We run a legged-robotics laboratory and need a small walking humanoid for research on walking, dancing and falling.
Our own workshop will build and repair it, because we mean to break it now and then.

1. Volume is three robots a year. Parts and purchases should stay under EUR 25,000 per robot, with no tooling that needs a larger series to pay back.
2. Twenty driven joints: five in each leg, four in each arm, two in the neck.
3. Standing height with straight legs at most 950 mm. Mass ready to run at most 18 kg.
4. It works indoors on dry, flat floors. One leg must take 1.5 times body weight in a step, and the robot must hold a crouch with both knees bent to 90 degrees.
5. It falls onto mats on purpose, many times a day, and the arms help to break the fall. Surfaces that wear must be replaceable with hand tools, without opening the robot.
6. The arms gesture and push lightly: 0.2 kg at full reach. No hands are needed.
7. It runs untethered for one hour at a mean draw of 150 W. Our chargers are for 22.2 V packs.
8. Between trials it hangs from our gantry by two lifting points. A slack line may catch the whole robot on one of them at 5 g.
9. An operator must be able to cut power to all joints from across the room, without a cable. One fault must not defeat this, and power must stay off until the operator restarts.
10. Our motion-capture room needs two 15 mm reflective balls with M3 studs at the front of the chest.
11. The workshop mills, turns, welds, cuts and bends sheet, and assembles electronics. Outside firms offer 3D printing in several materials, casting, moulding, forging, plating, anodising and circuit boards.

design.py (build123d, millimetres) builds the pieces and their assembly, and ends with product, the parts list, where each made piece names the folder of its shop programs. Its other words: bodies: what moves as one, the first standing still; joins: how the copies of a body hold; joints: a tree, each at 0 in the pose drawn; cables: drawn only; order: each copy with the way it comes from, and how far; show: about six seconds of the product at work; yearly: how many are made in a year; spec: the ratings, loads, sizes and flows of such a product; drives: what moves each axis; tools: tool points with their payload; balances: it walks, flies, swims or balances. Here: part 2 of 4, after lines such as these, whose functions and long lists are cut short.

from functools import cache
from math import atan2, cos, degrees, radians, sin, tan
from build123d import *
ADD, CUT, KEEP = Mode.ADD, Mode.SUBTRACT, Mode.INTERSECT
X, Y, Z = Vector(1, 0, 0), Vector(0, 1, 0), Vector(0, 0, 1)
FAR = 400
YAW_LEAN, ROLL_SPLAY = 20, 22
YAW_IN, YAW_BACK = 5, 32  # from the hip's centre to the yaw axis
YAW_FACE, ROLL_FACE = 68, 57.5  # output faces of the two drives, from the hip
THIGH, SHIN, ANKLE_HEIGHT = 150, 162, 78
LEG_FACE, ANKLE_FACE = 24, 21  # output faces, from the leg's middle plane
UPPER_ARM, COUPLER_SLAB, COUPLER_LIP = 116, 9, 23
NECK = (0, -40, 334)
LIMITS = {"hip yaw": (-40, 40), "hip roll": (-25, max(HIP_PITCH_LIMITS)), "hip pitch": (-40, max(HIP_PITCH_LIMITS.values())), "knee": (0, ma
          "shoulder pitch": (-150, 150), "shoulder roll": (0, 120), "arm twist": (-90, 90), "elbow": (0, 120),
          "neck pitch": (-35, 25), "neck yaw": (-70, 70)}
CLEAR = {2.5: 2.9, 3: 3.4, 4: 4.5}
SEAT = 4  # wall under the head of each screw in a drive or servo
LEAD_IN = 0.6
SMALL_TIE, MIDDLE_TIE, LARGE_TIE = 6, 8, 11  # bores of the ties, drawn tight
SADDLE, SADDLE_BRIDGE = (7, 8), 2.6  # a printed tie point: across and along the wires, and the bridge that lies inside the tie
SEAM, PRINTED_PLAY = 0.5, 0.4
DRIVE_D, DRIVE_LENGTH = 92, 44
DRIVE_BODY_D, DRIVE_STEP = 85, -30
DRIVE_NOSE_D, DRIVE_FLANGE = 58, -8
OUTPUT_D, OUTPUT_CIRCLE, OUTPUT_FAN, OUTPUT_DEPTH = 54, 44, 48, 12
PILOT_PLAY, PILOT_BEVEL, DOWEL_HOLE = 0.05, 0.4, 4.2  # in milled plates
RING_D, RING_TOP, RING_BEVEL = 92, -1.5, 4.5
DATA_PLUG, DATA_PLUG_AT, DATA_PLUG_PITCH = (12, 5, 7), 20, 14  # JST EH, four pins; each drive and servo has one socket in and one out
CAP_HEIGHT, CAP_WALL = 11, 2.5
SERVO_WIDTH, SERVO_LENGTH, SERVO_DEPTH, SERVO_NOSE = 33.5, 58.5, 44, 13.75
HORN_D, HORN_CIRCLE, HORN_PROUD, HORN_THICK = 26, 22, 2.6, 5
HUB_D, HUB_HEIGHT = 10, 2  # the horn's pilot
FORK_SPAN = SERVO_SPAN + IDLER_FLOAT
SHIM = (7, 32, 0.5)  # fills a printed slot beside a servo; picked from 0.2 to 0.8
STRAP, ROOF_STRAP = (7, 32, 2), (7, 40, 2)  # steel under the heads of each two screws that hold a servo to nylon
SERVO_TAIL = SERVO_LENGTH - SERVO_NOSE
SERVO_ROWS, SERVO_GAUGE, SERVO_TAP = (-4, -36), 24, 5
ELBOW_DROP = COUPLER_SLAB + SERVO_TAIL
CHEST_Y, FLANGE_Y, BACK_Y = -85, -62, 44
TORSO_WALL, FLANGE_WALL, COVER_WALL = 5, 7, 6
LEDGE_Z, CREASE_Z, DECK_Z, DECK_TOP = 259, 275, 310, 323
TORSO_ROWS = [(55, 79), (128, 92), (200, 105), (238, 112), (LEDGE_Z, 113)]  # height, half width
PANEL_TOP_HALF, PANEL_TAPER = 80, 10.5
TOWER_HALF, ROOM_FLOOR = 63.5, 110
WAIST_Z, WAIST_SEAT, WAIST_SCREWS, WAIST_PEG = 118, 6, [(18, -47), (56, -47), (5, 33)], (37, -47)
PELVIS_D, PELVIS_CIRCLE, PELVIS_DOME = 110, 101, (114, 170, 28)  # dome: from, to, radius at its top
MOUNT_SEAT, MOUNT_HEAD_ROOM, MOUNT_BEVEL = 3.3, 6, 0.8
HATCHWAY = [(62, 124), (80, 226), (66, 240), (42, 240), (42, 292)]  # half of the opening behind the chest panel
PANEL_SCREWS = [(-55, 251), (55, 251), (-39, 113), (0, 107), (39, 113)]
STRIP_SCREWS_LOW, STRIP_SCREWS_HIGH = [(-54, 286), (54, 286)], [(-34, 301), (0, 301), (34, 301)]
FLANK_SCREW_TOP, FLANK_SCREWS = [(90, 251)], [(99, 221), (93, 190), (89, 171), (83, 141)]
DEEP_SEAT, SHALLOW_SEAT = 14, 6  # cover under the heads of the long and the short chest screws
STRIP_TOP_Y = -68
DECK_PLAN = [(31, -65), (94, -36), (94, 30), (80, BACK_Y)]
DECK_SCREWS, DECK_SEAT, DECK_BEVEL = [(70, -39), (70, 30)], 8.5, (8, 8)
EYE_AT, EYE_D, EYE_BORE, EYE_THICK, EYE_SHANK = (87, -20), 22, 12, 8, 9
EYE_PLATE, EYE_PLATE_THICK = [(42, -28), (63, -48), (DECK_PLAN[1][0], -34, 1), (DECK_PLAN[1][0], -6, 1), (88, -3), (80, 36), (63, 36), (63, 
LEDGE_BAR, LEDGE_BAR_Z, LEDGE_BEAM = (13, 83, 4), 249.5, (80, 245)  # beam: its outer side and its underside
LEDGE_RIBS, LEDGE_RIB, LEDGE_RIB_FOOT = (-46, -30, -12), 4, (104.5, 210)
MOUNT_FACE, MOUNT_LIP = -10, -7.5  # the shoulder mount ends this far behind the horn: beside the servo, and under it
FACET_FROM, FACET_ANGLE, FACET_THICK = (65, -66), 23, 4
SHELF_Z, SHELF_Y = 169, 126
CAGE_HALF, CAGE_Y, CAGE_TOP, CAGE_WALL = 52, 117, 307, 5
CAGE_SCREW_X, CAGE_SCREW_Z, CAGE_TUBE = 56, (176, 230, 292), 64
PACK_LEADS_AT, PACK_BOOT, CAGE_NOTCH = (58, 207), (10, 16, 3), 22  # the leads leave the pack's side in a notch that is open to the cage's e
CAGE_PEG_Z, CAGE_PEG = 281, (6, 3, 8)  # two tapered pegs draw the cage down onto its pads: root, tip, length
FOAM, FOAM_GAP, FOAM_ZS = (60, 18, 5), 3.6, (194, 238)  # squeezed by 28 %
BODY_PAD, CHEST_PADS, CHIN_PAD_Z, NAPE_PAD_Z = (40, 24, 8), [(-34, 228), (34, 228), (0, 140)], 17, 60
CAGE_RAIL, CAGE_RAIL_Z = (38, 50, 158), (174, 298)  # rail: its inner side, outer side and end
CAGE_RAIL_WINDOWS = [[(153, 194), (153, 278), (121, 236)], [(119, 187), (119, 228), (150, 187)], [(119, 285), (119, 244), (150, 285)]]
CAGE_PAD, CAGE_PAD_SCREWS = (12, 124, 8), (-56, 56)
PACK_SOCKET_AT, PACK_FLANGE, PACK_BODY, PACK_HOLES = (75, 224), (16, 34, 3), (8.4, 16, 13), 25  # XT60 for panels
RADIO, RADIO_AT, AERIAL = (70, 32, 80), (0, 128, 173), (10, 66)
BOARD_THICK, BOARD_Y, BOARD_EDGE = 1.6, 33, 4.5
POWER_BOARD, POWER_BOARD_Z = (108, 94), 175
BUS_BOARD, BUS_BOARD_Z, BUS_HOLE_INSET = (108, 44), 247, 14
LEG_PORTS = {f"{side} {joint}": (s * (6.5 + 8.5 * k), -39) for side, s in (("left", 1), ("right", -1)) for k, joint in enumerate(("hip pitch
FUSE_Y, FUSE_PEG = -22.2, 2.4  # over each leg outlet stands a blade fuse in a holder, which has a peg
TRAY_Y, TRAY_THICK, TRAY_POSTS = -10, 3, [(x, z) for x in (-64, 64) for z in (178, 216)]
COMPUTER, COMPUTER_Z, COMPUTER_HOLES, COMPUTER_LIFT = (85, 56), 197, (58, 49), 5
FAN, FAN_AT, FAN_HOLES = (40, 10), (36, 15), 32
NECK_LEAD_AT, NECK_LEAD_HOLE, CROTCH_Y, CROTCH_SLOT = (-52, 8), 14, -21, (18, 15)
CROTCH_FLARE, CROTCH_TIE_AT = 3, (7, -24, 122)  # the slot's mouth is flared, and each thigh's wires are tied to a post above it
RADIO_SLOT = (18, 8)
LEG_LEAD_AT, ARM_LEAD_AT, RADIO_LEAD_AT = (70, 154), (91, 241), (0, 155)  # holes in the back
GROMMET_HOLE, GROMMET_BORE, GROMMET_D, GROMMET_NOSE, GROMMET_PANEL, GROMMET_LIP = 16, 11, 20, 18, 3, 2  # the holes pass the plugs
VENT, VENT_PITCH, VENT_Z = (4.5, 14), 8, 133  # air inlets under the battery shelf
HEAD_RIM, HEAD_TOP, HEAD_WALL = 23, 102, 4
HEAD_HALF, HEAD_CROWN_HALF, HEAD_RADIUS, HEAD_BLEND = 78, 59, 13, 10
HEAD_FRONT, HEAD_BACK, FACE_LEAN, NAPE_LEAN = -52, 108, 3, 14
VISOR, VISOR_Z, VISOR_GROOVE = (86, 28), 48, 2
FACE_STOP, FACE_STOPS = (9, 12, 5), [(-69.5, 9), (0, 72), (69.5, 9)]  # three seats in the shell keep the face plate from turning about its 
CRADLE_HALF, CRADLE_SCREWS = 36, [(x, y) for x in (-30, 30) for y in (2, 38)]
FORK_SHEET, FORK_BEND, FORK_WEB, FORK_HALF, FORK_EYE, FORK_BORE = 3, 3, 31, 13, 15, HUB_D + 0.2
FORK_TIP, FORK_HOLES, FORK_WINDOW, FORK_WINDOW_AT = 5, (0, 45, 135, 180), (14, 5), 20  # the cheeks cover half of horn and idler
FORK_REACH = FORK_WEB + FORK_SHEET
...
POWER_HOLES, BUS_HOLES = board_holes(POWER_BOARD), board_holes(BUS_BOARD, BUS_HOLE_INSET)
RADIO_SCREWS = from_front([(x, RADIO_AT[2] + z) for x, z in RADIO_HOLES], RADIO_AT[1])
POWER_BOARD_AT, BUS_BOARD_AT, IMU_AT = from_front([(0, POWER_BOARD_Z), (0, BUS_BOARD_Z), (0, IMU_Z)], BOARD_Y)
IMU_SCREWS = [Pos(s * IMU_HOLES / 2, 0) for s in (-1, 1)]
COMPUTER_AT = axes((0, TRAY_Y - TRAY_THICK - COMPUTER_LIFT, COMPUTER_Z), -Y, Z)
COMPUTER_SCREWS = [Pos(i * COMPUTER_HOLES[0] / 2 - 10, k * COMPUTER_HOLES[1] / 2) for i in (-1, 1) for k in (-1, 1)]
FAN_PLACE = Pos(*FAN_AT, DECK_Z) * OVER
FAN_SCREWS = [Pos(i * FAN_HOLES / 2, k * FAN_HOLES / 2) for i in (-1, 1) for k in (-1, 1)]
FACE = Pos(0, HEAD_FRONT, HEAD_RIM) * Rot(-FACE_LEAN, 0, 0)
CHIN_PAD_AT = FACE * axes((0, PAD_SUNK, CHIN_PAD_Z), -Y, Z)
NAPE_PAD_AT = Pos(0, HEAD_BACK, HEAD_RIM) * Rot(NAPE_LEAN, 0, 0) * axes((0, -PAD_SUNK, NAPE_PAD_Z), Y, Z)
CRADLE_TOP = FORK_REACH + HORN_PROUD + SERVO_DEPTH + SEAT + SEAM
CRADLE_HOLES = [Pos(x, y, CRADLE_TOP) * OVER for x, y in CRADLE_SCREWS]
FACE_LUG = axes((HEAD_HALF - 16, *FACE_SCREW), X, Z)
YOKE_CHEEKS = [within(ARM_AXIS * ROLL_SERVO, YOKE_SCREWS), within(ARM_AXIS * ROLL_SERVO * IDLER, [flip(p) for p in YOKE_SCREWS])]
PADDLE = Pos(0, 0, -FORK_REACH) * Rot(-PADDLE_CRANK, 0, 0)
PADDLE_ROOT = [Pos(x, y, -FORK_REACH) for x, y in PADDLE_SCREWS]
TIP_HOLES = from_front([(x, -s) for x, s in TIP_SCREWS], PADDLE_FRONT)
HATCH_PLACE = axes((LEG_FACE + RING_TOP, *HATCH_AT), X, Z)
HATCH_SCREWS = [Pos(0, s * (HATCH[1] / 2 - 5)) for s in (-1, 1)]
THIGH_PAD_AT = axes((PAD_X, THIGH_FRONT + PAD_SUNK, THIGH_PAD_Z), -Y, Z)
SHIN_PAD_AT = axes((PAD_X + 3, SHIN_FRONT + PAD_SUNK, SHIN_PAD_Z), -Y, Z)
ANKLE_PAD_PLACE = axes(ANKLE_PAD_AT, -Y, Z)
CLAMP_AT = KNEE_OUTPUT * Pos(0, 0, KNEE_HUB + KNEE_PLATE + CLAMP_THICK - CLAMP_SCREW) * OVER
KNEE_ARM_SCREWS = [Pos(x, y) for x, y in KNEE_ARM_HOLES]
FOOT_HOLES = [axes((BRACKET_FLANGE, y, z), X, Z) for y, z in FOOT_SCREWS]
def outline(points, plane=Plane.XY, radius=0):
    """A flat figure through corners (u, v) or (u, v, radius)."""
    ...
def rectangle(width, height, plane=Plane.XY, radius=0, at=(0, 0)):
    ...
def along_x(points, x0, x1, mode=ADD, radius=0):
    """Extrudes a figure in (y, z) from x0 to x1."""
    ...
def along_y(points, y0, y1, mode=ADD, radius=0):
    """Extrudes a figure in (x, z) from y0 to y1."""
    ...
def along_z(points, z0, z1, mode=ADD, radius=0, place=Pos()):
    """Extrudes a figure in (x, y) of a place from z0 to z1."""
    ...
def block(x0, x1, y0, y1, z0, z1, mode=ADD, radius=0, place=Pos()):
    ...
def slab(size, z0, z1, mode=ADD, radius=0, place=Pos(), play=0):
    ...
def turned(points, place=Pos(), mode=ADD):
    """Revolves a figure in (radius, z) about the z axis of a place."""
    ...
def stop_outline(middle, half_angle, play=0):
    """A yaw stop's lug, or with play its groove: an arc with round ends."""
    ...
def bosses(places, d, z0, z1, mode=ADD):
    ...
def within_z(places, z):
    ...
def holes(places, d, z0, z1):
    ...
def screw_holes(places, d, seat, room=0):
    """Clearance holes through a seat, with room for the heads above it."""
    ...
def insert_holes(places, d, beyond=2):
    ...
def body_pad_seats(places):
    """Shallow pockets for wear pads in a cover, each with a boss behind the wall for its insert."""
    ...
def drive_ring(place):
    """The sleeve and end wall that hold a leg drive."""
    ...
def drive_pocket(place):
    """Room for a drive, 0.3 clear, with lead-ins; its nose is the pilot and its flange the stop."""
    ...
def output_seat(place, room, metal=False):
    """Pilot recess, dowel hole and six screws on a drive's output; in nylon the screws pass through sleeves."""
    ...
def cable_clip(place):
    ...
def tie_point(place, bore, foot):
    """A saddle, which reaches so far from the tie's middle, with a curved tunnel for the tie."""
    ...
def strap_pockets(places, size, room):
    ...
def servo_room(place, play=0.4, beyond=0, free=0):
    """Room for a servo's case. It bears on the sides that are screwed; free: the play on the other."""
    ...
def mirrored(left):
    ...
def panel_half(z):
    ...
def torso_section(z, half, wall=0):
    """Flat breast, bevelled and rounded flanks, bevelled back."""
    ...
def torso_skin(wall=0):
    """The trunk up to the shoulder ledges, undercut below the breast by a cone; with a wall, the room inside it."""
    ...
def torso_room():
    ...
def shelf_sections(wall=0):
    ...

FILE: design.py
@cache
def trunk():
    """Pelvis, chest frame and battery shelf, before they are parted at the waist."""
    foot, (dome, crown, crown_r) = YAW_FACE - DRIVE_FLANGE, PELVIS_DOME
    seat = (YAW_AXIS * Pos(0, 0, foot)).position
    crotch = seat.Z - seat.X * tan(radians(YAW_LEAN))
    inner = BACK_Y - TORSO_WALL
    mounts = within(POWER_BOARD_AT, POWER_HOLES) + within(BUS_BOARD_AT, BUS_HOLES) + within(IMU_AT, IMU_SCREWS)
    beam, under = LEDGE_BEAM
    with BuildPart() as frame:
        add(torso_skin())
        block(-FAR, FAR, -FAR, FLANGE_Y, 0, FAR, CUT)
        block(-TOWER_HALF, TOWER_HALF, FLANGE_Y, BACK_Y, LEDGE_Z, DECK_Z)
        for axis in (YAW_AXIS, flip(YAW_AXIS)):
            turned([(0, foot - 5), (PELVIS_D / 2, foot - 5), (PELVIS_D / 2, dome + 16, 70), (crown_r, crown), (0, crown)], axis)
        loft(shelf_sections(), ruled=True)
        along_y([(0, crotch), (150, crotch + 150 * tan(radians(YAW_LEAN))), (150, 0), (-150, 0), (-150, crotch + 150 * tan(radians(YAW_LEAN)))], -FAR, FAR, CUT)
        # Room for the boards, open to the front, the top and the shoulder servos
        add(torso_room(), mode=CUT)
        block(-TOWER_HALF, TOWER_HALF, FLANGE_Y + FLANGE_WALL, inner, LEDGE_Z - 2 * TORSO_WALL, DECK_Z, CUT)
        along_y(both(HATCHWAY), FLANGE_Y, FLANGE_Y + FLANGE_WALL, CUT, 5)
        loft(shelf_sections(TORSO_WALL), ruled=True, mode=CUT)
        slab((36, 18), -14, 8, CUT, 8, from_front([(0, 148)], BACK_Y)[0])  # the shelf's powder and the cooling air pass here
        slab(RADIO_SLOT, -4, 24, CUT, 3, RADIO_WAY)
        # Beams and ribs under the ledges, with slots for the bars
        for s in (-1, 1):
            block(s * TOWER_HALF, s * beam, FLANGE_Y + 1, inner + 1, under, LEDGE_Z - 1)
            for y in LEDGE_RIBS:
                along_y([(s * x, z) for x, z in ((TOWER_HALF, LEDGE_Z - 1), (TORSO_ROWS[-1][1] - 3, LEDGE_Z - 1), LEDGE_RIB_FOOT, (TOWER_HALF, under))], y - LEDGE_RIB / 2, y + LEDGE_RIB / 2)
        for bar in (LEDGE_BAR_AT, flip(LEDGE_BAR_AT)):
            half = LEDGE_BAR[0] / 2 + PRINTED_PLAY
            slab((LEDGE_BAR[1] + 4, LEDGE_BAR[2] + PRINTED_PLAY), -half, half, CUT, 2, bar * axes((0, 0, (LEDGE_BAR[2] - PRINTED_PLAY) / 2), X, Z))
            holes(within(bar, LEDGE_BAR_HOLES), CLEAR[4], under - LEDGE_BAR_Z, LEDGE_Z - LEDGE_BAR_Z)
        # Flanges of the waist
        block(-66, 66, FLANGE_Y + 1, WAIST_PEG[1] + 7, ROOM_FLOOR - 1, WAIST_Z + WAIST_SEAT)
        block(-12, 12, WAIST_SCREWS[2][1] - 6, inner + 1, ROOM_FLOOR - 1, WAIST_Z + WAIST_SEAT)
        # Pockets of the hip yaw drives
        for drive in (YAW_DRIVE, flip(YAW_DRIVE)):
            r = DRIVE_D / 2 + 0.3
            turned([(0, DRIVE_FLANGE), (r + PILOT_BEVEL, DRIVE_FLANGE), (r, DRIVE_FLANGE - PILOT_BEVEL), (r, -DRIVE_LENGTH - 2), (r - 10, -DRIVE_LENGTH - 16), (0, -DRIVE_LENGTH - 16)], drive, CUT)
            insert_holes(within(drive, PELVIS_HOLES), 3)
        # Bosses
        bosses(mounts, 8, BOARD_Y - inner - 1, 0)
        bosses(from_front(TRAY_POSTS, TRAY_Y), 10, TRAY_Y - inner - 1, 0)
        bosses(CAGE_HOLES, 11, -10, -1)
        for peg in CAGE_PEGS:
            turned([(0, 0), (CAGE_PEG[0] / 2, 0), (CAGE_PEG[0] / 2, 2), (CAGE_PEG[1] / 2, CAGE_PEG[2]), (0, CAGE_PEG[2])], peg)
        insert_holes(mounts + from_front(TRAY_POSTS, TRAY_Y), 3)
        insert_holes(CAGE_HOLES, 4, 4)
        insert_holes(from_front(CHEST_SCREWS, FLANGE_Y), 3)
        # Cable ways and air inlets
        slab(CROTCH_SLOT, 40, ROOM_FLOOR + 1, CUT, 4, Pos(0, CROTCH_Y))
        loft([rectangle(CROTCH_SLOT[0] + 2 * flare, CROTCH_SLOT[1] + 2 * flare, Plane.XY.offset(crotch + z), 4 + flare, (0, CROTCH_Y)) for flare, z in ((CROTCH_FLARE, 0), (0, 10))], mode=CUT)
        bosses(GROMMETS, GROMMET_D + 7, -16, 0)
        holes(GROMMETS, GROMMET_D + 1, -30, -GROMMET_PANEL)
        holes(GROMMETS, GROMMET_D + 1, 0, 25)
        holes(GROMMETS, GROMMET_HOLE, -GROMMET_PANEL, 0)
        slab(PACK_FLANGE, -9, 0, radius=4, place=PACK_SOCKET, play=0.5)
        slab(PACK_BODY, -20, 0, CUT, 1, PACK_SOCKET, 0.3)
        insert_holes(PACK_SCREWS, 3)
        for k in range(-2, 3):
            slab(VENT, 70 - SHELF_Y, 0, CUT, 2, from_back([(k * VENT_PITCH, VENT_Z)], SHELF_Y)[0])
        slab(RADIO_SLOT, -12, 1, CUT, 3, from_back([RADIO_LEAD_AT], SHELF_Y)[0])
        for place in from_back(both([(76, z) for z in (188, 194, 200)]), BACK_Y):
            slab((12, 3), -TORSO_WALL - 4, 1, CUT, 1.4, place)
    return frame.part


WAIST_PEGS = [Pos(x, y, WAIST_Z) for x, y in both([WAIST_PEG])]


@cache
def make_pelvis():
    with BuildPart() as pelvis:
        add(trunk())
        slab((FAR, FAR), 0, WAIST_Z, KEEP)
        for peg in WAIST_PEGS:
            turned([(0, 0), (4, 0), (4, 3), (3, 4), (0, 4)], peg)
        insert_holes(WAIST_HOLES, 4)
        for tie in (CROTCH_TIE, flip(CROTCH_TIE)):
            block(-SADDLE[0] / 2, SADDLE[0] / 2, -14, -LARGE_TIE / 2, 0, CROTCH_TIE_AT[2] - ROOM_FLOOR + 1, radius=1, place=tie)
            tie_point(tie, LARGE_TIE, 14)
    return pelvis.part


@cache
def make_torso_frame():
    with BuildPart() as frame:
        add(trunk())
        slab((FAR, FAR), 0, WAIST_Z, CUT)
        holes(WAIST_PEGS[:1], 8.4, 0, WAIST_SEAT)
        slab((10, 8.4), 0, WAIST_SEAT, CUT, 4, WAIST_PEGS[1])
        screw_holes(WAIST_HOLES, 4, WAIST_SEAT)
    return frame.part


CHEST_SCREWS = PANEL_SCREWS + STRIP_SCREWS_LOW + STRIP_SCREWS_HIGH + both(FLANK_SCREW_TOP + FLANK_SCREWS)


@cache
def make_chest_panel():
    low, top, screws = 70, CREASE_Z - SEAM / 2, from_front(PANEL_SCREWS, FLANGE_Y)
    edge = [(panel_half(low) - SEAM, low), (PANEL_TOP_HALF - SEAM, LEDGE_Z), (TOWER_HALF, LEDGE_Z), (TOWER_HALF, top)]
    room = [(panel_half(124) - COVER_WALL, 124), (PANEL_TOP_HALF - COVER_WALL - 1, LEDGE_Z - COVER_WALL), (TOWER_HALF - COVER_WALL, LEDGE_Z - COVER_WALL), (TOWER_HALF - COVER_WALL, top - COVER_WALL)]
    with BuildPart() as panel:
        add(torso_skin())
        block(-TOWER_HALF, TOWER_HALF, CHEST_Y, FLANGE_Y, LEDGE_Z, top)
        along_y(both(edge), CHEST_Y - 1, FLANGE_Y, KEEP)
        along_y(both(room), CHEST_Y + COVER_WALL, FLANGE_Y, CUT)
        for z in (168, 212):
            block(1 - panel_half(z), panel_half(z) - 1, CHEST_Y + 1, FLANGE_Y - 10, z - 1, z + 1)
        bosses(screws[:2], 11, 0, FLANGE_Y - CHEST_Y - 1)
        screw_holes(screws, 3, DEEP_SEAT + 5, 10)
        body_pad_seats(CHEST_PADS_AT)
    return panel.part


@cache
def make_chest_strip():
    low, top = CREASE_Z + SEAM / 2, DECK_Z - SEAM
    with BuildPart() as strip:
        along_x([(FLANGE_Y, low), (CHEST_Y, low), (CHEST_Y + 1, low + 4), (STRIP_TOP_Y, top), (FLANGE_Y, top)], -TOWER_HALF, TOWER_HALF)
        along_x([(FLANGE_Y, low + COVER_WALL), (CHEST_Y + 5, low + COVER_WALL), (STRIP_TOP_Y - 4, 295), (FLANGE_Y, 295)], -46, 46, CUT)
        screw_holes(from_front(STRIP_SCREWS_LOW, FLANGE_Y), 3, DEEP_SEAT, 12)
        screw_holes(from_front(STRIP_SCREWS_HIGH, FLANGE_Y), 3, SHALLOW_SEAT, 12)
    return strip.part


@cache
def make_flank_left():
    with BuildPart() as flank:
        add(torso_skin())
        along_y([(panel_half(70) + SEAM, 70), (150, 70), (150, DECK_Z), (panel_half(DECK_Z) + SEAM, DECK_Z)], CHEST_Y - 1, FLANGE_Y, KEEP)
        along_y([(panel_half(z) + u, z) for z, u in ((130, 3), (130, 16), (240, 16), (240, 3))], FLANGE_Y - 10, FLANGE_Y, CUT, 3)
        screw_holes(from_front(FLANK_SCREW_TOP, FLANGE_Y), 3, DEEP_SEAT, 12)
        screw_holes(from_front(FLANK_SCREWS, FLANGE_Y), 3, SHALLOW_SEAT, 12)
    return flank.part


@cache
def make_flank_right():
    return mirrored(make_flank_left())


def eye_plate_outline(side=1, play=0):
    with BuildSketch(Plane.XY.offset(DECK_TOP - EYE_PLATE_THICK)) as figure:
        add(outline([(side * x, *rest) for x, *rest in EYE_PLATE], radius=3))
        if play:
            offset(amount=play)
    return figure.sketch.face()


@cache
def make_shoulder_deck():
    sunk = NECK[2] - SERVO_WIDTH / 2
    foot = [(x, y + (STRIP_TOP_Y - DECK_PLAN[0][1]) * (y < 0)) for x, y in DECK_PLAN]  # the front faces slope down to the chest strip
    with BuildPart() as deck:
        loft([outline(both(foot), Plane.XY.offset(DECK_Z)), outline(both(DECK_PLAN), Plane.XY.offset(DECK_TOP))], ruled=True)
        chamfer(deck.edges().group_by(Axis.Z)[-1], 1)
        along_x([(BACK_Y - DECK_BEVEL[0], DECK_TOP), (BACK_Y, DECK_TOP), (BACK_Y, DECK_TOP - DECK_BEVEL[1])], -FAR, FAR, CUT)  # the head's rim dips here
        block(-SERVO_DEPTH / 2 - SEAM, SERVO_DEPTH / 2 + SEAM, NECK[1] - SERVO_NOSE - 0.3, NECK[1] + SERVO_TAIL + 0.3, sunk, DECK_TOP, CUT)
        block(-32, 32, NECK[1] - 17, NECK[1] + 21, sunk, DECK_TOP, CUT, 3)
        slab(DATA_PLUG, 0, 20, CUT, 2, NECK_SERVO * SERVO_IN, 2)
        screw_holes(within(NECK_SERVO, SERVO_SIDE[-1]), 2.5, SEAT)
        strap_pockets(within(NECK_SERVO, SERVO_STRAPS[-1]), STRAP, 6)
        for servo in (SHOULDER_SERVO, flip(SHOULDER_SERVO)):
            slab((SERVO_WIDTH, SERVO_LENGTH), -SERVO_DEPTH, 0, CUT, place=servo * Pos(0, SERVO_NOSE - SERVO_LENGTH / 2), play=SHIM[2] + 0.3)
        for s in (-1, 1):
            extrude(eye_plate_outline(s, PRINTED_PLAY), EYE_PLATE_THICK, dir=Z, mode=CUT)
        for k in range(-2, 3):  # the fan's outlet
            slab((3.5, 24), DECK_Z, DECK_TOP, CUT, 1.5, Pos(FAN_AT[0] + 5.5 * k, FAN_AT[1]))
        insert_holes(within(FAN_PLACE, FAN_SCREWS), 3)
        holes([EYE, flip(EYE)], 7, -EYE_SHANK - 1.5, 0)
        r = NECK_LEAD_HOLE / 2
        turned([(0, DECK_Z), (r + 2, DECK_Z), (r, DECK_Z + 2), (r, DECK_TOP - 2), (r + 2, DECK_TOP), (0, DECK_TOP)], Pos(*NECK_LEAD_AT), CUT)
        screw_holes([Pos(x, y, DECK_Z) for x, y in both(DECK_SCREWS)], 4, DECK_SEAT)
    return deck.part


@cache
def make_eye_plate_left():
    """The eye stands outside the two screws; the plate's heel takes the moment."""
    with BuildPart() as plate:
        extrude(eye_plate_outline(), EYE_PLATE_THICK, dir=Z)
        holes([EYE], 6, -EYE_PLATE_THICK, 0)
        screw_holes(DECK_HOLES, 4, DECK_SEAT, 5)
    return plate.part


@cache
def make_eye_plate_right():
    return mirrored(make_eye_plate_left())


@cache
def make_lifting_eye():
    """Turned and milled in one piece; lower than a bought eye, because the head turns just above it."""
    bore, r, half = EYE_BORE / 2, EYE_D / 2, EYE_THICK / 2
    with BuildPart() as eye:
        turned([(0, -EYE_SHANK), (3, -EYE_SHANK), (3, 0), (6, 0), (6, 5), (5, 6), (0, 6)])
        turned([(bore, -half, 1.5), (r, -half, 1.5), (r, half, 1.5), (bore, half, 1.5)], axes((0, 0, r + 3), Y, Z))
    return eye.part


@cache
def make_ledge_bar():
    with BuildPart() as bar:
        slab(LEDGE_BAR, 0, LEDGE_BAR[2], radius=2)
        holes(LEDGE_BAR_HOLES, 4, 0, LEDGE_BAR[2])
    return bar.part

@cache
def make_shoulder_mount_left():
    """Holds the shoulder pitch servo between the ledge and the deck."""
    half, inner = TORSO_ROWS[-1][1], TOWER_HALF + SEAM
    front = [(FACET * Pos(u, FACET_THICK)).position for u in (-5, 60)]
    with BuildPart() as mount:
        extrude(torso_section(LEDGE_Z, half - SEAM), DECK_Z - LEDGE_Z, dir=Z)
        along_z([(front[0].X, front[0].Y), (front[1].X, front[1].Y), (front[1].X, 60), (front[0].X, 60)], LEDGE_Z, DECK_Z, KEEP)
        block(0, inner, -FAR, FAR, 0, FAR, CUT)
        block(-60, 60, -90, 90, MOUNT_LIP, 60, CUT, place=SHOULDER_SERVO)
        along_z([(-60, -90), (60, -90), (60, 90), (-60, 90), (-60, SERVO_NOSE), (0, SERVO_NOSE), (0, -SERVO_TAIL), (-60, -SERVO_TAIL)], MOUNT_FACE, 0, CUT, place=SHOULDER_SERVO)
        servo_room(SHOULDER_SERVO, beyond=20, free=SHIM[2])
        along_y([(inner, LEDGE_Z), (91, LEDGE_Z), (inner, 286)], -70, -45, CUT)
        # The servo is screwed on both sides: below through two straps that slide in from the end, above through the shims and a third strap
        screw_holes(within(SHOULDER_SERVO, SERVO_SIDE[-1]), 2.5, SEAT, 30)
        strap_pockets([SHOULDER_SERVO * strap * Pos(0, 3) for strap in SERVO_STRAPS[-1]], (STRAP[0], STRAP[1] + 6), STRAP[2] + PRINTED_PLAY)
        screw_holes(within(SHOULDER_SERVO, SERVO_SIDE[1][::2]), 2.5, SEAT)
        strap_pockets([SHOULDER_SERVO * ROOF_STRAP_AT * Pos(2, 0)], (ROOF_STRAP[0] + 4, ROOF_STRAP[1]), 20)
        screw_holes([Pos(x, y, LEDGE_Z) for x, y in DECK_SCREWS], 4, DECK_Z - LEDGE_Z)
        insert_holes([FACET_SCREW], 3)
    return mount.part


@cache
def make_shoulder_mount_right():
    return mirrored(make_shoulder_mount_left())


@cache
def make_marker_bracket_left():
    face = FACET * axes((0, FACET_THICK, 0), -Y, Z)
    with BuildPart() as bracket:
        along_z([(1, 287), (31, LEDGE_Z), (49, LEDGE_Z), (49, 277), (29, DECK_Z - 1), (1, DECK_Z - 1)], 0, FACET_THICK, place=face)
        for window in ([(8, 305), (21, 305), (19, 298)], [(25, 304), (32, 293), (23, 294)], [(35, 290), (43, 277), (34, 280)]):
            along_z(window, 0, FACET_THICK, CUT, 0.6, face)
        bosses([MARKER_FOOT], 10, -13, 0)
        insert_holes([MARKER_FOOT], 3)
        screw_holes([FACET_SCREW], 3, PAD_SEAT, 3)
    return bracket.part


@cache
def make_marker_bracket_right():
    return mirrored(make_marker_bracket_left())


@cache
def make_battery_cage():
    """Trussed hood over the pack, with the two pads that carry the radio, and two rails that carry wear pads past it."""
    w, t = CAGE_HALF, CAGE_WALL
    with BuildPart() as cage:
        along_x([(BACK_Y, SHELF_Z + SEAM), (CAGE_Y, SHELF_Z + SEAM), (CAGE_Y, CAGE_TOP, 9), (BACK_Y, CAGE_TOP)], -w, w)
        block(t - w, w - t, BACK_Y, CAGE_ROOM_Y, SHELF_Z, CAGE_ROOM_Z, CUT)
        for window in ([(108, 285), (108, 192), (56, 285)], [(100, 185), (52, 185), (52, 268)]):
            along_x(window, -w, w, CUT, 3)
        block(w - t, w, BACK_Y, PACK_LEADS_AT[0], PACK_LEADS_AT[1] - CAGE_NOTCH / 2, PACK_LEADS_AT[1] + CAGE_NOTCH / 2, CUT)
        along_y([(-36, 262), (36, 262), (36, 290), (-36, 290)], CAGE_Y - t, CAGE_Y, CUT, 5)
        (inner, outer, end), (low, high) = CAGE_RAIL, CAGE_RAIL_Z
        along_x([(CAGE_Y, low), (end, low), (end, high), (CAGE_Y, high)], -outer, outer)
        for window in CAGE_RAIL_WINDOWS:
            along_x(window, -outer, outer, CUT, 3)
        block(-inner, inner, CAGE_Y, end, low, high, CUT)
        insert_holes(CAGE_PAD_HOLES, 3)
        block(-31, 31, CAGE_Y, RADIO_AT[1], RADIO_AT[2] + 4, RADIO_AT[2] + RADIO[2], radius=2)
        block(-16, 16, CAGE_Y, RADIO_AT[1], RADIO_AT[2], RADIO_AT[2] + RADIO[2], CUT)
        bosses(CAGE_HOLES, 10, 0, CAGE_TUBE)
        bosses(CAGE_PEGS, 13, 0, CAGE_PEG[2] + 4)
        for peg in CAGE_PEGS:  # slotted sideways: the pegs set only the height
            slab((CAGE_PEG[0] + 2, CAGE_PEG[0] + PRINTED_PLAY), 0, CAGE_PEG[2] + 1, CUT, 2, peg)
        screw_holes(CAGE_HOLES, 4, CAGE_TUBE)
        screw_holes(RADIO_SCREWS, 3, SHALLOW_SEAT, 12)
    return cage.part


@cache
def make_battery_pad():
    with BuildPart() as pad:
        slab(FOAM, 0, FOAM[2], radius=5)
    return pad.part


@cache
def make_computer_tray():
    posts = within(COMPUTER_AT, COMPUTER_SCREWS)
    with BuildPart() as tray:
        slab((140, 62), -COMPUTER_LIFT - TRAY_THICK, -COMPUTER_LIFT, radius=10, place=COMPUTER_AT)
        for x in (-10, 40):
            slab((44 if x < 0 else 28, 34), -COMPUTER_LIFT - TRAY_THICK, 0, CUT, 6, COMPUTER_AT * Pos(x, 0))
        bosses(posts, 7, -COMPUTER_LIFT, 0)
        insert_holes(posts, 2.5)
        screw_holes(from_front(TRAY_POSTS, TRAY_Y), 3, TRAY_THICK)
    return tray.part


def bare_board(size, screws, pegs=()):
    with BuildPart() as board:
        slab(size, 0, BOARD_THICK)
        holes(screws, 3.2, 0, BOARD_THICK)
        if pegs:
            holes(pegs, FUSE_PEG, 0, BOARD_THICK)
    return board.part


@cache
def make_power_board():
    return bare_board(POWER_BOARD, POWER_HOLES, [Pos(x, FUSE_Y) for x, _ in LEG_PORTS.values()])


@cache
def make_bus_board():
    return bare_board(BUS_BOARD, BUS_HOLES)


# ================================================================ head
def head_profile(wall=0, below=0):
    lean = (HEAD_HALF - HEAD_CROWN_HALF) / (HEAD_TOP - HEAD_RIM)
    side = [(HEAD_HALF - wall + below * lean, HEAD_RIM - below, 0), (HEAD_CROWN_HALF - wall + wall * lean, HEAD_TOP - wall, HEAD_RADIUS - wall)]
    return [*side, *((-x, z, r) for x, z, r in reversed(side))]


@cache
def head_skin(wall=0):
    """With a wall, the room inside, which is open below and at the face."""
    rise, below = HEAD_TOP - HEAD_RIM, 2 * bool(wall)
    front, back = HEAD_FRONT - 3 * wall, HEAD_BACK - wall
    with BuildPart() as skin:
        along_y(head_profile(wall, below), HEAD_FRONT - 20, HEAD_BACK + 20)
        along_x([(front, HEAD_RIM - below), (back, HEAD_RIM - below), (back - rise * tan(radians(NAPE_LEAN)), HEAD_TOP - wall),
                 (front + rise * tan(radians(FACE_LEAN)), HEAD_TOP - wall)], -FAR, FAR, KEEP)
        fillet([e for e in skin.edges() if e.center().Y > back - 30 and e.center().Z > HEAD_RIM + 1], HEAD_BLEND - wall)
    return skin.part


@cache
def make_head_shell():
    lugs = [FACE_LUG, flip(FACE_LUG)]
    with BuildPart() as shell:
        add(head_skin())
        add(head_skin(HEAD_WALL), mode=CUT)
        bosses(CRADLE_HOLES, 9, CRADLE_TOP - HEAD_TOP + 1, 0)
        for y in (-20, 62):
            block(-52, 52, y - 1, y + 1, HEAD_TOP - 10, HEAD_TOP - 2.5)
        bosses(lugs, 10, 0, 6.5)
        for stop in within(FACE, from_front(FACE_STOPS, HEAD_WALL + PRINTED_PLAY / 2)):
            slab(FACE_STOP, -FACE_STOP[2], 0, radius=2, place=stop)
        insert_holes(CRADLE_HOLES, 3)
        body_pad_seats([NAPE_PAD_AT])
        screw_holes(lugs, 3, SHALLOW_SEAT - 3, 12)
    return shell.part


@cache
def make_face_plate():
    face = FACE * axes((0, 0, 0), -Y, Z)
    lugs = [FACE_LUG, flip(FACE_LUG)]
    with BuildPart() as plate:
        along_y(head_profile(HEAD_WALL + 0.4), HEAD_FRONT - 5, HEAD_FRONT + 15)
        block(-FAR, FAR, -FAR, FAR, -HEAD_WALL, 0, KEEP, place=face)
        # The visor is a panel inside a V-groove
        rim, root, foot, panel = (rectangle(VISOR[0] - 2 * inset, VISOR[1] - 2 * inset, Plane(face).offset(z), 5.5 - inset, (0, VISOR_Z))
                                  for inset, z in ((0, 0), (VISOR_GROOVE, -VISOR_GROOVE), (VISOR_GROOVE + SEAM, -VISOR_GROOVE), (2 * VISOR_GROOVE, -SEAM)))
        loft([rim, root], mode=CUT)
        loft([foot, panel])
        x, y, z = FACE_LUG.position
        for s in (-1, 1):
            along_x([(HEAD_FRONT + 3, z - 8), (y + 6, z - 6, 4), (y + 6, z + 6, 4), (HEAD_FRONT + 4, z + 8)], min(s * x, s * (x - 8)), max(s * x, s * (x - 8)))
        insert_holes(lugs, 3)
        body_pad_seats([CHIN_PAD_AT])
    return plate.part


@cache
def make_head_cradle():
    cheek = SERVO_WIDTH / 2 + SEAT
    with BuildPart() as cradle:
        block(-cheek, cheek, -4, 44, FORK_REACH + 7, CRADLE_TOP)
        block(-CRADLE_HALF, CRADLE_HALF, -4, 44, CRADLE_TOP - PAD_SEAT, CRADLE_TOP, radius=5)
        servo_room(HEAD_SERVO, free=SHIM[2])
        along_y(both([(SERVO_WIDTH / 2 + 1, FORK_REACH + 7), (SERVO_WIDTH / 2, FORK_REACH + 8)]), -FAR, FAR, CUT)
        slab(DATA_PLUG, 0, 20, CUT, 2, HEAD_SERVO * SERVO_IN, 3)
        holes([HEAD_SERVO * SERVO_BACK], 16, -5, 10)
        screw_holes(within(HEAD_SERVO, SERVO_SIDE[1] + SERVO_SIDE[-1]), 2.5, SEAT)
        screw_holes(CRADLE_HOLES, 3, PAD_SEAT)
    return cradle.part


# ================================================================ arms
FORK_CHEEKS = [axes((s * FORK_SPAN / 2, 0, 0), s * X, Z) for s in (1, -1)]
FORK_SCREWS = on_circle(HORN_CIRCLE, FORK_HOLES)


def fork_cheek(length):
    """A cheek about the servo's axis, toward the web. Its flared notch runs onto the horn's pilot and stops on it."""
    r = FORK_BORE / 2
    with BuildSketch() as figure:
        Circle(FORK_EYE)
        Rectangle(2 * FORK_HALF, length, align=(Align.CENTER, Align.MIN))
        add(outline(both([(FORK_EYE, -FORK_EYE), (FORK_EYE, -FORK_TIP), (r + 1.5, -FORK_TIP), (r, 2.5 - FORK_TIP), (r, 0)])), mode=CUT)
        Circle(r, mode=CUT)
        add(rectangle(*FORK_WINDOW, radius=1.5, at=(0, FORK_WINDOW_AT)), mode=CUT)
        with Locations(*FORK_SCREWS):
            Circle(CLEAR[2.5] / 2, mode=CUT)
    return figure.sketch.face()


@cache
def make_servo_fork():
    """Bent frame on a servo's horn and idler, at the elbows and the neck. Its web takes a paddle, or the neck yaw horn."""
    inner, outer, web = FORK_SPAN / 2, FORK_SPAN / 2 + FORK_SHEET, Pos(0, 0, FORK_WEB)
    with BuildPart() as fork:
        along_y([(inner, -FORK_WEB), (outer, -FORK_WEB), (outer, FORK_REACH, FORK_BEND + FORK_SHEET), (-outer, FORK_REACH, FORK_BEND + FORK_SHEET),
                 (-outer, -FORK_WEB), (-inner, -FORK_WEB), (-inner, FORK_WEB, FORK_BEND), (inner, FORK_WEB, FORK_BEND)], -FORK_EYE - 1, FORK_EYE + 1)
        extrude(Plane.YZ * fork_cheek(FORK_REACH + 1), outer + 1, both=True, mode=KEEP)
        holes([web], FORK_BORE, 0, FORK_SHEET)
        holes(within(web, HORN_HOLES), CLEAR[2.5], 0, FORK_SHEET)
        holes([web * Pos(p) for p in PADDLE_SCREWS], CLEAR[4], 0, FORK_SHEET)
    return fork.part


def yoke_side(notched=True):
    """Side view of the yoke in (x, z)."""
    eye = [(ARM_AXIS * Pos(x, 0, z)).position for x, z in YOKE_EYE if notched or (x, z) != YOKE_EYE[2]]
    return [(0, -YOKE_HALF), (0, YOKE_HALF), (YOKE_BASE + 2, YOKE_HALF), *((p.X, p.Z) for p in eye), (YOKE_BASE + 4, -YOKE_HALF, 11)]


@cache
def make_shoulder_yoke():
    """From the pitch servo's horn to both sides of the roll servo, on the inner half of horn and idler. The roll horn's pilot stops in its notch."""
    inner, outer = FORK_SPAN / 2, FORK_SPAN / 2 + SEAT
    with BuildPart() as yoke:
        along_y(yoke_side(), -outer, outer)
        holes([ARM_AXIS * ROLL_SERVO], YOKE_BORE, -FORK_SPAN - SEAT, SEAT)
        along_z([(0, YOKE_BEVEL - outer), (YOKE_BEVEL, -outer), (60, -outer), (60, outer), (YOKE_BEVEL, outer), (0, outer - YOKE_BEVEL)], -60, 60, KEEP)
        along_z([(YOKE_BASE, -inner, YOKE_FILLET), (60, -inner), (60, inner), (YOKE_BASE, inner, YOKE_FILLET)], -60, 60, CUT)
        screw_holes(within(SHOULDER_HORN, HORN_HOLES), 2.5, SEAT, 4)
        holes([SHOULDER_HORN], YOKE_BORE, 0, YOKE_BASE)
        screw_holes(YOKE_CHEEKS[0] + YOKE_CHEEKS[1], 2.5, SEAT)
    return yoke.part


ARM_HOLES = [Pos(p.position.Y, p.position.Z) for servo in (ROLL_SERVO, TWIST_SERVO) for p in within(servo, SERVO_SIDE[1])]


@cache
def make_arm_plate():
    """Trussed side plate that joins the roll servo to the twist servo."""
    with BuildPart() as plate:
        along_z(ARM_OUTLINE, 0, ARM_SHEET, radius=4)
        for window in ARM_WINDOWS:
            along_z(window, 0, ARM_SHEET, CUT, 1.5)
        holes(ARM_HOLES, CLEAR[2.5], 0, ARM_SHEET)
    return plate.part


@cache
def make_shoulder_stop():
    """The ear on top of the upper arm; it meets the yoke just past the end of the roll."""
    face, top = SERVO_WIDTH / 2 + ARM_SHEET, SERVO_NOSE + 0.3
    with BuildPart() as stop:
        along_y([(face, -8), (face + EAR_TAB, -8), (face + EAR_TAB, 12), EAR_TIP, (3, top + 1), (3, top), (face, top)], -EAR_HALF, EAR_HALF)
        screw_holes(within_z(within(ROLL_SERVO, SERVO_SIDE[1][:2]), ARM_SHEET), 2.5, EAR_TAB)
    return stop.part


COUPLER_FRONT, COUPLER_BACK = within(ELBOW_SERVO, SERVO_SIDE[1][2:]), within(ELBOW_SERVO, SERVO_SIDE[-1])


@cache
def make_twist_coupler():
    """On the twist horn; it holds the elbow servo by its tail."""
    w, d, end = SERVO_DEPTH / 2, SERVO_WIDTH / 2 + SEAT, -ELBOW_DROP - 2
    front, back, (ear, ear_high) = -SERVO_WIDTH / 2 - SHIM[2], SERVO_WIDTH / 2, ELBOW_EAR
    with BuildPart() as coupler:
        along_x([(-d, -COUPLER_LIP), (-d, -3), (3 - d, 0), (d - 3, 0), (d, -3), (d, end + 2 + ear_high), (d + ear, end + 3), (d + ear, end), (back + 1, end), (back, end + 1),
                 (back, -COUPLER_SLAB), (front, -COUPLER_SLAB), (front, 1 - COUPLER_LIP), (front - 1, -COUPLER_LIP)], -w, w)
        r = (HUB_D + PRINTED_PLAY) / 2
        turned([(0, 0), (r + PILOT_BEVEL, 0), (r, PILOT_BEVEL), (r, SEAT), (HORN_WASHER[0] / 2 + SEAM, SEAT), (HORN_WASHER[0] / 2 + SEAM, COUPLER_SLAB), (0, COUPLER_SLAB)], TWIST_HORN, CUT)
        screw_holes(within(TWIST_HORN, ALL_HORN_HOLES), 2.5, SEAT)
        screw_holes(COUPLER_FRONT + COUPLER_BACK, 2.5, SEAT)
        strap_pockets([ELBOW_SERVO * SERVO_STRAPS[-1][0]], STRAP, ear)
    return coupler.part


@cache
def make_horn_washer():
    outside, bore, thick = HORN_WASHER
    with BuildPart() as washer:
        bosses([Pos()], outside, 0, thick)
        holes([Pos()], bore, 0, thick)
        holes(ALL_HORN_HOLES, CLEAR[2.5], 0, thick)
    return washer.part


def two_hole_strip(size, gauge):
    with BuildPart() as strip:
        slab(size, 0, size[2], radius=2)
        holes([Pos(0, s * gauge / 2) for s in (-1, 1)], CLEAR[2.5], 0, size[2])
    return strip.part


@cache
def make_servo_shim():
    return two_hole_strip(SHIM, SERVO_GAUGE)


@cache
def make_servo_strap():
    return two_hole_strip(STRAP, SERVO_GAUGE)


@cache
def make_roof_strap():
    return two_hole_strip(ROOF_STRAP, SERVO_ROWS[0] - SERVO_ROWS[1])


def bevelled(x0, x1, y0, y1, bevels, plane):
    """A rectangle with its four corners bevelled: at (x0, y0), (x1, y0), (x1, y1), (x0, y1)."""
    a, b, c, d = bevels
    return outline([(x0, y0 + a), (x0 + a, y0), (x1 - b, y0), (x1, y0 + b), (x1, y1 - c), (x1 - c, y1), (x0 + d, y1), (x0, y1 - d)], plane)


def paddle_sections(rows, wall=0):
    return [bevelled(wall - w / 2, w / 2 - wall, wall - PADDLE_FRONT, back - wall, [max(bevel - wall / 2, 1)] * 4, Plane(PADDLE).offset(-s)) for s, w, back, bevel in rows]


@cache
def make_paddle():
    """The cranked forearm, hollow, with a socket for its tip."""
    end = PADDLE_ROWS[-1][0]
    with BuildPart() as paddle:
        loft(paddle_sections(PADDLE_ROWS), ruled=True)
        block(-FAR, FAR, -FAR, FORK_HALF, -FAR, -FORK_REACH, KEEP)
        loft(paddle_sections([(26, 50, 17.5, 5), *PADDLE_ROWS[2:5]], PADDLE_WALL), ruled=True, mode=CUT)
        slab(TONGUE, -end, TONGUE[2] + 2 - end, CUT, place=PADDLE, play=0.1)
        insert_holes(PADDLE_ROOT, 4)
        tip_holes = within(PADDLE, TIP_HOLES)
        screw_holes(tip_holes, 2.5, 2 * PADDLE_FRONT - 3, 4)
        insert_holes([p * OVER for p in tip_holes], 2.5, 0)
    return paddle.part


@cache
def make_paddle_tip():
    start, width, _, bevel = PADDLE_ROWS[-1]
    with BuildPart() as tip:
        along_y([(-width / 2, -start + 10), (-width / 2, -PADDLE_END, width / 2 - 0.5), (width / 2, -PADDLE_END, width / 2 - 0.5), (width / 2, -start + 10)], -PADDLE_FRONT, PADDLE_FRONT)
        fillet([e for e in tip.edges() if abs(e.center().Y) > PADDLE_FRONT - 0.1 and e.center().Z < 9 - start], bevel + 1)
        slab((FAR, FAR), -start, 0, CUT)
        slab(TONGUE, -start, TONGUE[2] - start)
        holes(TIP_HOLES, CLEAR[2.5], 0, 2 * PADDLE_FRONT)
    return tip.part


# ================================================================ legs
MOUNT_BORE, STOP_FLOOR = DRIVE_NOSE_D + 0.1, -YAW_STOP[2] - YAW_STOP_PLAY
STOP_SWEEP = LIMITS["hip yaw"][1] + YAW_OVERRUN + YAW_STOP_HALF


@cache
def make_yaw_mount():
    """The round metal foot of the pelvis, which carries the whole leg; the yaw drive is screwed to it before it goes in."""
    r, bore = PELVIS_D / 2, MOUNT_BORE / 2
    with BuildPart() as mount:
        turned([(bore + LEAD_IN, DRIVE_FLANGE), (r, DRIVE_FLANGE), (r, RING_TOP - MOUNT_BEVEL), (r - MOUNT_BEVEL, RING_TOP), (bore, RING_TOP), (bore, DRIVE_FLANGE + LEAD_IN)])
        screw_holes(CASE_HOLES, 4, SEAT, 4)
        screw_holes(PELVIS_HOLES, 3, MOUNT_SEAT)
        holes(PELVIS_HOLES, MOUNT_HEAD_ROOM, MOUNT_SEAT, -DRIVE_FLANGE)
        for a in YAW_STOPS:
            extrude(stop_outline(a, STOP_SWEEP, YAW_STOP_PLAY), -STOP_FLOOR, dir=-Z, mode=CUT)
    return mount.part


@cache
def make_yaw_link_left():
    """Hangs on the yaw output and carries the roll drive behind the thigh."""
    wall, back = ROLL_FACE - YAW_BACK - RING_TOP, ROLL_FACE - YAW_BACK - DRIVE_STEP - SEAM
    under, (inner, outer), (reach, tab, thick) = YAW_FACE - YAW_PLATE, YAW_SIDES, YAW_TAB
    with BuildPart() as link:
        along_y([(inner, YAW_FACE), (outer - 12, YAW_FACE), (outer, 50), (outer, 14), (YAW_IN + RING_D / 2 - 4, -12), (inner + 2, -12), (inner, 20)], -50, back, radius=2)
        along_z([(inner - 1, YAW_FRONT, 34), (38, YAW_FRONT, 34), (outer + 1, 4, 30), (outer + 1, back, 6), (inner - 1, back, 10)], -20, YAW_FACE, KEEP)
        along_x([(-55, -20), (-55, under), (-10, under, 20), (14, 14), (wall, -6), (wall, -20)], -FAR, FAR, CUT)
        along_x([(YAW_FRONT, under), (YAW_FRONT + YAW_BEVEL[0], under), (YAW_FRONT, under + YAW_BEVEL[1])], -FAR, FAR, CUT)  # the thigh swings up to here
        holes([HIP_CENTRE * axes((0, 0, 0), Y, Z)], 2 * HIP_ARCH, -30, wall + YAW_BACK)
        block(-reach, -25, -tab / 2, tab / 2, under - 2, under - 2 + thick, radius=3, place=Rot(0, 0, YAW_TAB_ANGLE))
        along_y([(outer - 3, -2), (outer + 6, 2), (outer + 5, 28), (outer - 1, 32)], 16, wall + 6)
        drive_ring(ROLL_DRIVE)
        block(-7, 7, RING_D / 2 - 4, RING_D / 2 + 6, DRIVE_STEP + SEAM, DRIVE_FLANGE - 8, radius=2, place=ROLL_DRIVE * Rot(0, 0, 60))
        drive_pocket(ROLL_DRIVE)
        output_seat(YAW_OUTPUT, 30)
        for a in YAW_STOPS:
            extrude(YAW_OUTPUT * stop_outline(a, YAW_STOP_HALF), YAW_STOP[2], dir=Z)
        cable_clip(YAW_CLIP)
        insert_holes([*within(YAW_COVER_PLACE, YAW_COVER_SCREWS), YAW_SPOT], 2.5)
    return link.part


@cache
def make_yaw_cover():
    with BuildPart() as cover:
        slab(YAW_COVER, 0, YAW_COVER[2], radius=2)
        screw_holes(YAW_COVER_SCREWS, 2.5, YAW_COVER[2])
    return cover.part


@cache
def make_yaw_link_right():
    return mirrored(make_yaw_link_left())


@cache
def make_hip_link_left():
    """A rounded elbow from the roll output behind the thigh to the pitch output outside it."""
    r = HIP_DISC_D / 2
    rows = [(-4, LEG_FACE + HIP_CHEEK - 1, r - 1.5), (14, HIP_BULGE - 5, r - 1), (32, HIP_BULGE, r - 1), (48, HIP_BULGE - 1, r - 3), (62, HIP_BULGE - 8, r - 8)]  # y, outer, half height
    with BuildPart() as link:
        loft([outline([(6, y / 12 - h, 0), (x, y / 12 - h, 11), (x, y / 12 + h, 11), (6, y / 12 + h, 0)], Plane.XZ.offset(-y)) for y, x, h in rows])
        turned([(0, 0), (r, 0), (r, HIP_CHEEK, 4), (0, HIP_CHEEK)], PITCH_OUTPUT)
        bosses([ROLL_OUTPUT], HIP_DISC_D, 0, HIP_DISC)
        slab((FAR, FAR), -40, 0, CUT, place=ROLL_OUTPUT)
        room = RING_D / 2 + KNEE_GAP
        turned([(0, 0), (room - 6, 0), (room, -6), (room, -60), (0, -60)], PITCH_OUTPUT, CUT)
        along_x([(30, -30), (room - 1, -30), (room - 1, -7), (30, -7)], 0, LEG_FACE - SEAM, CUT)  # the back of the thigh swings in here
        output_seat(PITCH_OUTPUT, 30)
        output_seat(ROLL_OUTPUT, 70)
        block(-12, 0, -10, 4, HIP_DISC, 30, CUT, place=ROLL_OUTPUT * OUTPUT_HOLES[4])  # the top inner screw's tunnel is open above
    return link.part


@cache
def make_hip_link_right():
    return mirrored(make_hip_link_left())


def link_sections(rows, wall=0):
    return [bevelled(x0 + wall, x1 - wall, front + wall, back - wall, (3, bevel, 3, 3), Plane.XY.offset(z)) for z, x0, x1, front, back, bevel in rows]

@cache
def make_thigh_left():
    """A faceted hollow beam between the sleeves of the hip pitch and knee drives."""
    face = LEG_FACE + RING_TOP
    with BuildPart() as thigh:
        loft(link_sections(THIGH_ROWS), ruled=True)
        along_x([(-70, 0), (-70, -26), (-21, -42), (-21, -96), (-46, -114), (-70, -120), (-70, -THIGH), (60, -THIGH), (60, 0)], face, 40, CUT)
        along_z([(-30, THIGH_FRONT), (THIGH_FACET[0], THIGH_FRONT), (THIGH_FACET[0] + 50, THIGH_FRONT - 50 * tan(radians(THIGH_FACET[1]))), (38, -70), (-30, -70)], -80, -40, CUT)
        for drive in (PITCH_DRIVE, KNEE_DRIVE):
            drive_ring(drive)
        along_x([(-42, -40), (-12, -53), (6, -55), (6, -97), (-20, -98), (-40, -108), (THIGH_FRONT + 7, -100), (THIGH_FRONT + 7, -62)], THIGH_ROWS[2][1] + LINK_WALL + 1, face - LINK_WALL, CUT, 3)
        along_x([(-26, -44), (-23, -44), (-23, -104), (-26, -104)], THIGH_ROWS[2][1] + LINK_WALL, 0)
        for drive in (PITCH_DRIVE, KNEE_DRIVE):
            drive_pocket(drive)
        slab(HATCH, -8, 0, radius=4, place=HATCH_PLACE)
        slab((HATCH[0] - 12, HATCH[1] - 22), -9, 0, CUT, 4, HATCH_PLACE * Pos(-4, 0))
        insert_holes(within(HATCH_PLACE, HATCH_SCREWS), 3)
        slab(THIGH_PAD, 0, 3, CUT, 2, THIGH_PAD_AT, 0.2)
        insert_holes([THIGH_PAD_AT * Pos(0, THIGH_PAD_SCREW)], 3)
        insert_holes(within_z([THIGH_SPOT], SEAM), 2.5)
        cable_clip(THIGH_CLIP)
        tie_point(BACK_TIE, LARGE_TIE, 10)
        tie_point(INNER_TIE, MIDDLE_TIE, 8)
    return thigh.part


@cache
def make_thigh_right():
    return mirrored(make_thigh_left())


@cache
def make_thigh_hatch():
    """Covers the opening through which the hollow thigh is emptied of powder."""
    with BuildPart() as hatch:
        slab(HATCH, 0, HATCH[2], radius=4)
        chamfer(hatch.edges().group_by(Axis.Z)[-1], 1)
        slab((HATCH[0] - 8, HATCH[1] - 22), 0, HATCH[2] - 2, CUT, 3)
        screw_holes(HATCH_SCREWS, 3, PAD_SEAT, 4)
    return hatch.part


def wear_pad(size, *screws):
    with BuildPart() as pad:
        slab(size, 0, size[2], radius=2)
        chamfer(pad.edges().group_by(Axis.Z)[-1], 1)
        screw_holes([Pos(0, s) for s in screws], 3, PAD_SEAT, size[2])
    return pad.part


@cache
def make_thigh_pad():
    return wear_pad(THIGH_PAD, THIGH_PAD_SCREW)


@cache
def make_shin_pad():
    return wear_pad(SHIN_PAD, SHIN_PAD_SCREW)


@cache
def make_ankle_pad():
    return wear_pad(ANKLE_PAD, 0)


@cache
def make_body_pad():
    return wear_pad(BODY_PAD, 0)


@cache
def make_cage_pad():
    return wear_pad(CAGE_PAD, *CAGE_PAD_SCREWS)


def knee_plate_outline(play=0):
    with BuildSketch() as figure:
        Circle(KNEE_DISC_D / 2 + play)
        add(rectangle(KNEE_ARM_WIDTH + 2 * play, KNEE_ARM + play, radius=3, at=(0, -(KNEE_ARM + play) / 2)))
        fillet([v for v in figure.vertices() if -KNEE_DISC_D / 2 < v.Y < -5], 10)
    return figure.sketch.face()


CLAMP_SIZE, CLAMP_CENTRE = (KNEE_ARM_WIDTH - 2, 48), (0, (KNEE_ARM_HOLES[0][1] + KNEE_ARM_HOLES[-1][1]) / 2)


@cache
def make_shin_left():
    """Wraps the knee, takes the knee plate in its outer cheek and holds the ankle drive."""
    with BuildPart() as shin:
        loft(link_sections(SHIN_ROWS), ruled=True)
        along_x([*SHIN_STEP, (30, -FAR), (-70, -FAR)], ANKLE_FACE + RING_TOP, 40, CUT)
        holes([ANKLE_DRIVE], RING_D, RING_TOP, 20)
        holes([KNEE_OUTPUT], RING_D + 2 * KNEE_GAP, -60, -SEAM)
        holes([KNEE_OUTPUT], OUTPUT_D + 3, -1, 10)
        extrude(KNEE_OUTPUT * Pos(0, 0, KNEE_HUB) * knee_plate_outline(0.2), 5, dir=X, mode=CUT)
        drive_ring(ANKLE_DRIVE)
        slab(ANKLE_PAD, -12, 0, radius=2, place=ANKLE_PAD_PLACE)
        drive_pocket(ANKLE_DRIVE)
        slab(CLAMP_SIZE, 0, 12, CUT, 3, CLAMP_AT * Pos(CLAMP_CENTRE), 0.3)
        slab((14, 34), -CLAMP_SCREW, 0, CUT, 5, CLAMP_AT * Pos(CLAMP_CENTRE))
        holes(within(CLAMP_AT, KNEE_ARM_SCREWS), CLEAR[3], -CLAMP_SCREW, 0)
        slab(SHIN_PAD, 0, 3, CUT, 2, SHIN_PAD_AT, 0.2)
        insert_holes([SHIN_PAD_AT * Pos(0, SHIN_PAD_SCREW)], 3)
        slab(ANKLE_PAD, 0, 4, CUT, 2, ANKLE_PAD_PLACE, 0.2)
        insert_holes([ANKLE_PAD_PLACE], 3)
        insert_holes([SHIN_SPOT], 2.5, 0.5)
        cable_clip(SHIN_CLIP)
    return shin.part


@cache
def make_shin_right():
    return mirrored(make_shin_left())


@cache
def make_knee_plate():
    with BuildPart() as plate:
        extrude(Pos(0, 0, KNEE_HUB) * knee_plate_outline(), KNEE_PLATE, dir=Z)
        bosses([Pos()], OUTPUT_D, 0, KNEE_HUB)
        output_seat(Pos(), 4, metal=True)
        holes(KNEE_ARM_SCREWS, 3, KNEE_HUB, KNEE_HUB + KNEE_PLATE)
    return plate.part


@cache
def make_shin_clamp():
    """Spreads the pull of the knee plate's eight screws over the shin's inner side."""
    with BuildPart() as clamp:
        slab(CLAMP_SIZE, 0, CLAMP_THICK, radius=3, place=Pos(CLAMP_CENTRE))
        holes(KNEE_ARM_SCREWS, CLEAR[3], 0, CLAMP_THICK)
    return clamp.part


@cache
def make_drive_cap():
    """Domed cover over the back and plug of a roll or ankle drive."""
    r = DRIVE_D / 2 - 1
    with BuildPart() as cap:
        turned([(0, 0), (r, 0), (r, CAP_HEIGHT - 2.5, 5), (r - 22, CAP_HEIGHT, 60), (0, CAP_HEIGHT)])
        turned([(0, 0), (r - CAP_WALL - 1, 0), (r - CAP_WALL - 1, CAP_HEIGHT - 5, 1), (r - 22, CAP_HEIGHT - CAP_WALL), (0, CAP_HEIGHT - CAP_WALL)], mode=CUT)
        bosses(CAP_HOLES, 12, 0, CAP_HEIGHT - 3.5)
        block(-9, 9, -r - 1, 6 - r, 0, 5, CUT)
        screw_holes(CAP_HOLES, 3, SHALLOW_SEAT + 1, 6)
    return cap.part


def bracket_outline():
    """Side view of the ankle bracket in (y, z): a disc that widens to the foot."""
    with BuildSketch() as figure:
        with BuildLine():
            front, back = (BRACKET_SPAN[0], BRACKET_CORNER), (BRACKET_SPAN[1], BRACKET_CORNER)
            arc = CenterArc((0, 0), BRACKET_D / 2, -8, 169)
            Polyline(arc @ 1, front, (front[0], BRACKET_BOTTOM), (back[0], BRACKET_BOTTOM), back, arc @ 0)
        make_face()
        fillet(figure.vertices().group_by(Axis.Y)[0], 3)
    return figure.sketch.face()


@cache
def make_ankle_bracket_left():
    """From the ankle output, cranked at 45 degrees under the shin, to the side of the foot core."""
    outer, inner = ANKLE_FACE + BRACKET_THICK, CORE_THICK / 2
    with BuildPart() as bracket:
        extrude(Plane.YZ * bracket_outline(), outer, dir=X)
        along_y([(ANKLE_FACE, 40), (outer, 40), (outer, BRACKET_KNEE), (BRACKET_FLANGE, BRACKET_KNEE - outer + BRACKET_FLANGE), (BRACKET_FLANGE, -70), (inner, -70),
                 (inner, BRACKET_SHELF), (ANKLE_FACE + BRACKET_SHELF - BRACKET_HEEL, BRACKET_SHELF), (ANKLE_FACE, BRACKET_HEEL)], -60, 60, KEEP)
        output_seat(ANKLE_OUTPUT, 4, metal=True)
        wide, top, bottom = BRACKET_SLOT
        with BuildSketch(Plane.YZ.offset(outer)):
            with Locations(*((y, (top + bottom) / 2) for y in BRACKET_SLOTS)):
                SlotCenterToCenter(top - bottom, wide, rotation=90)
        extrude(amount=-outer, mode=CUT)
        holes([ANKLE_OUTPUT], BRACKET_DISH[0], BRACKET_THICK - BRACKET_DISH[1], BRACKET_THICK)
        screw_holes(within_z(FOOT_HOLES, inner - BRACKET_FLANGE), 4, BRACKET_FLANGE - inner, 12)
    return bracket.part


@cache
def make_ankle_bracket_right():
    return mirrored(make_ankle_bracket_left())


CORE_AT = axes((-CORE_THICK / 2, 0, 0), X, Z)


@cache
def make_foot_core():
    with BuildPart() as core:
        along_z(CORE_OUTLINE, 0, CORE_THICK, radius=3)
        holes([Pos(p) for p in FOOT_SCREWS], 4, 0, CORE_THICK)
        holes([Pos(p) for p in CORE_KEYS], CORE_KEY_D, 0, CORE_THICK)
    return core.part


@cache
def make_sole():
    """Urethane cast round the core and through its key holes."""
    low = -ANKLE_HEIGHT
    with BuildPart() as sole:
        along_x([(HEEL, low, 7), (HEEL, SOLE_TOP, 8), (-52, SOLE_TOP, 60), (-80, SOLE_TOE_TOP, 40), (TOE, SOLE_TOE_TOP, 11), (TOE, low, 11), (-72, low, 100), (-38, low + SOLE_ARCH, 150), (-4, low, 100)], -SOLE_WIDTH / 2, SOLE_WIDTH / 2)
        fillet([e for e in sole.edges() if abs(e.center().X) > SOLE_WIDTH / 2 - 0.1], SOLE_EDGE)
        add(CORE_AT * make_foot_core(), mode=CUT)
    return sole.part
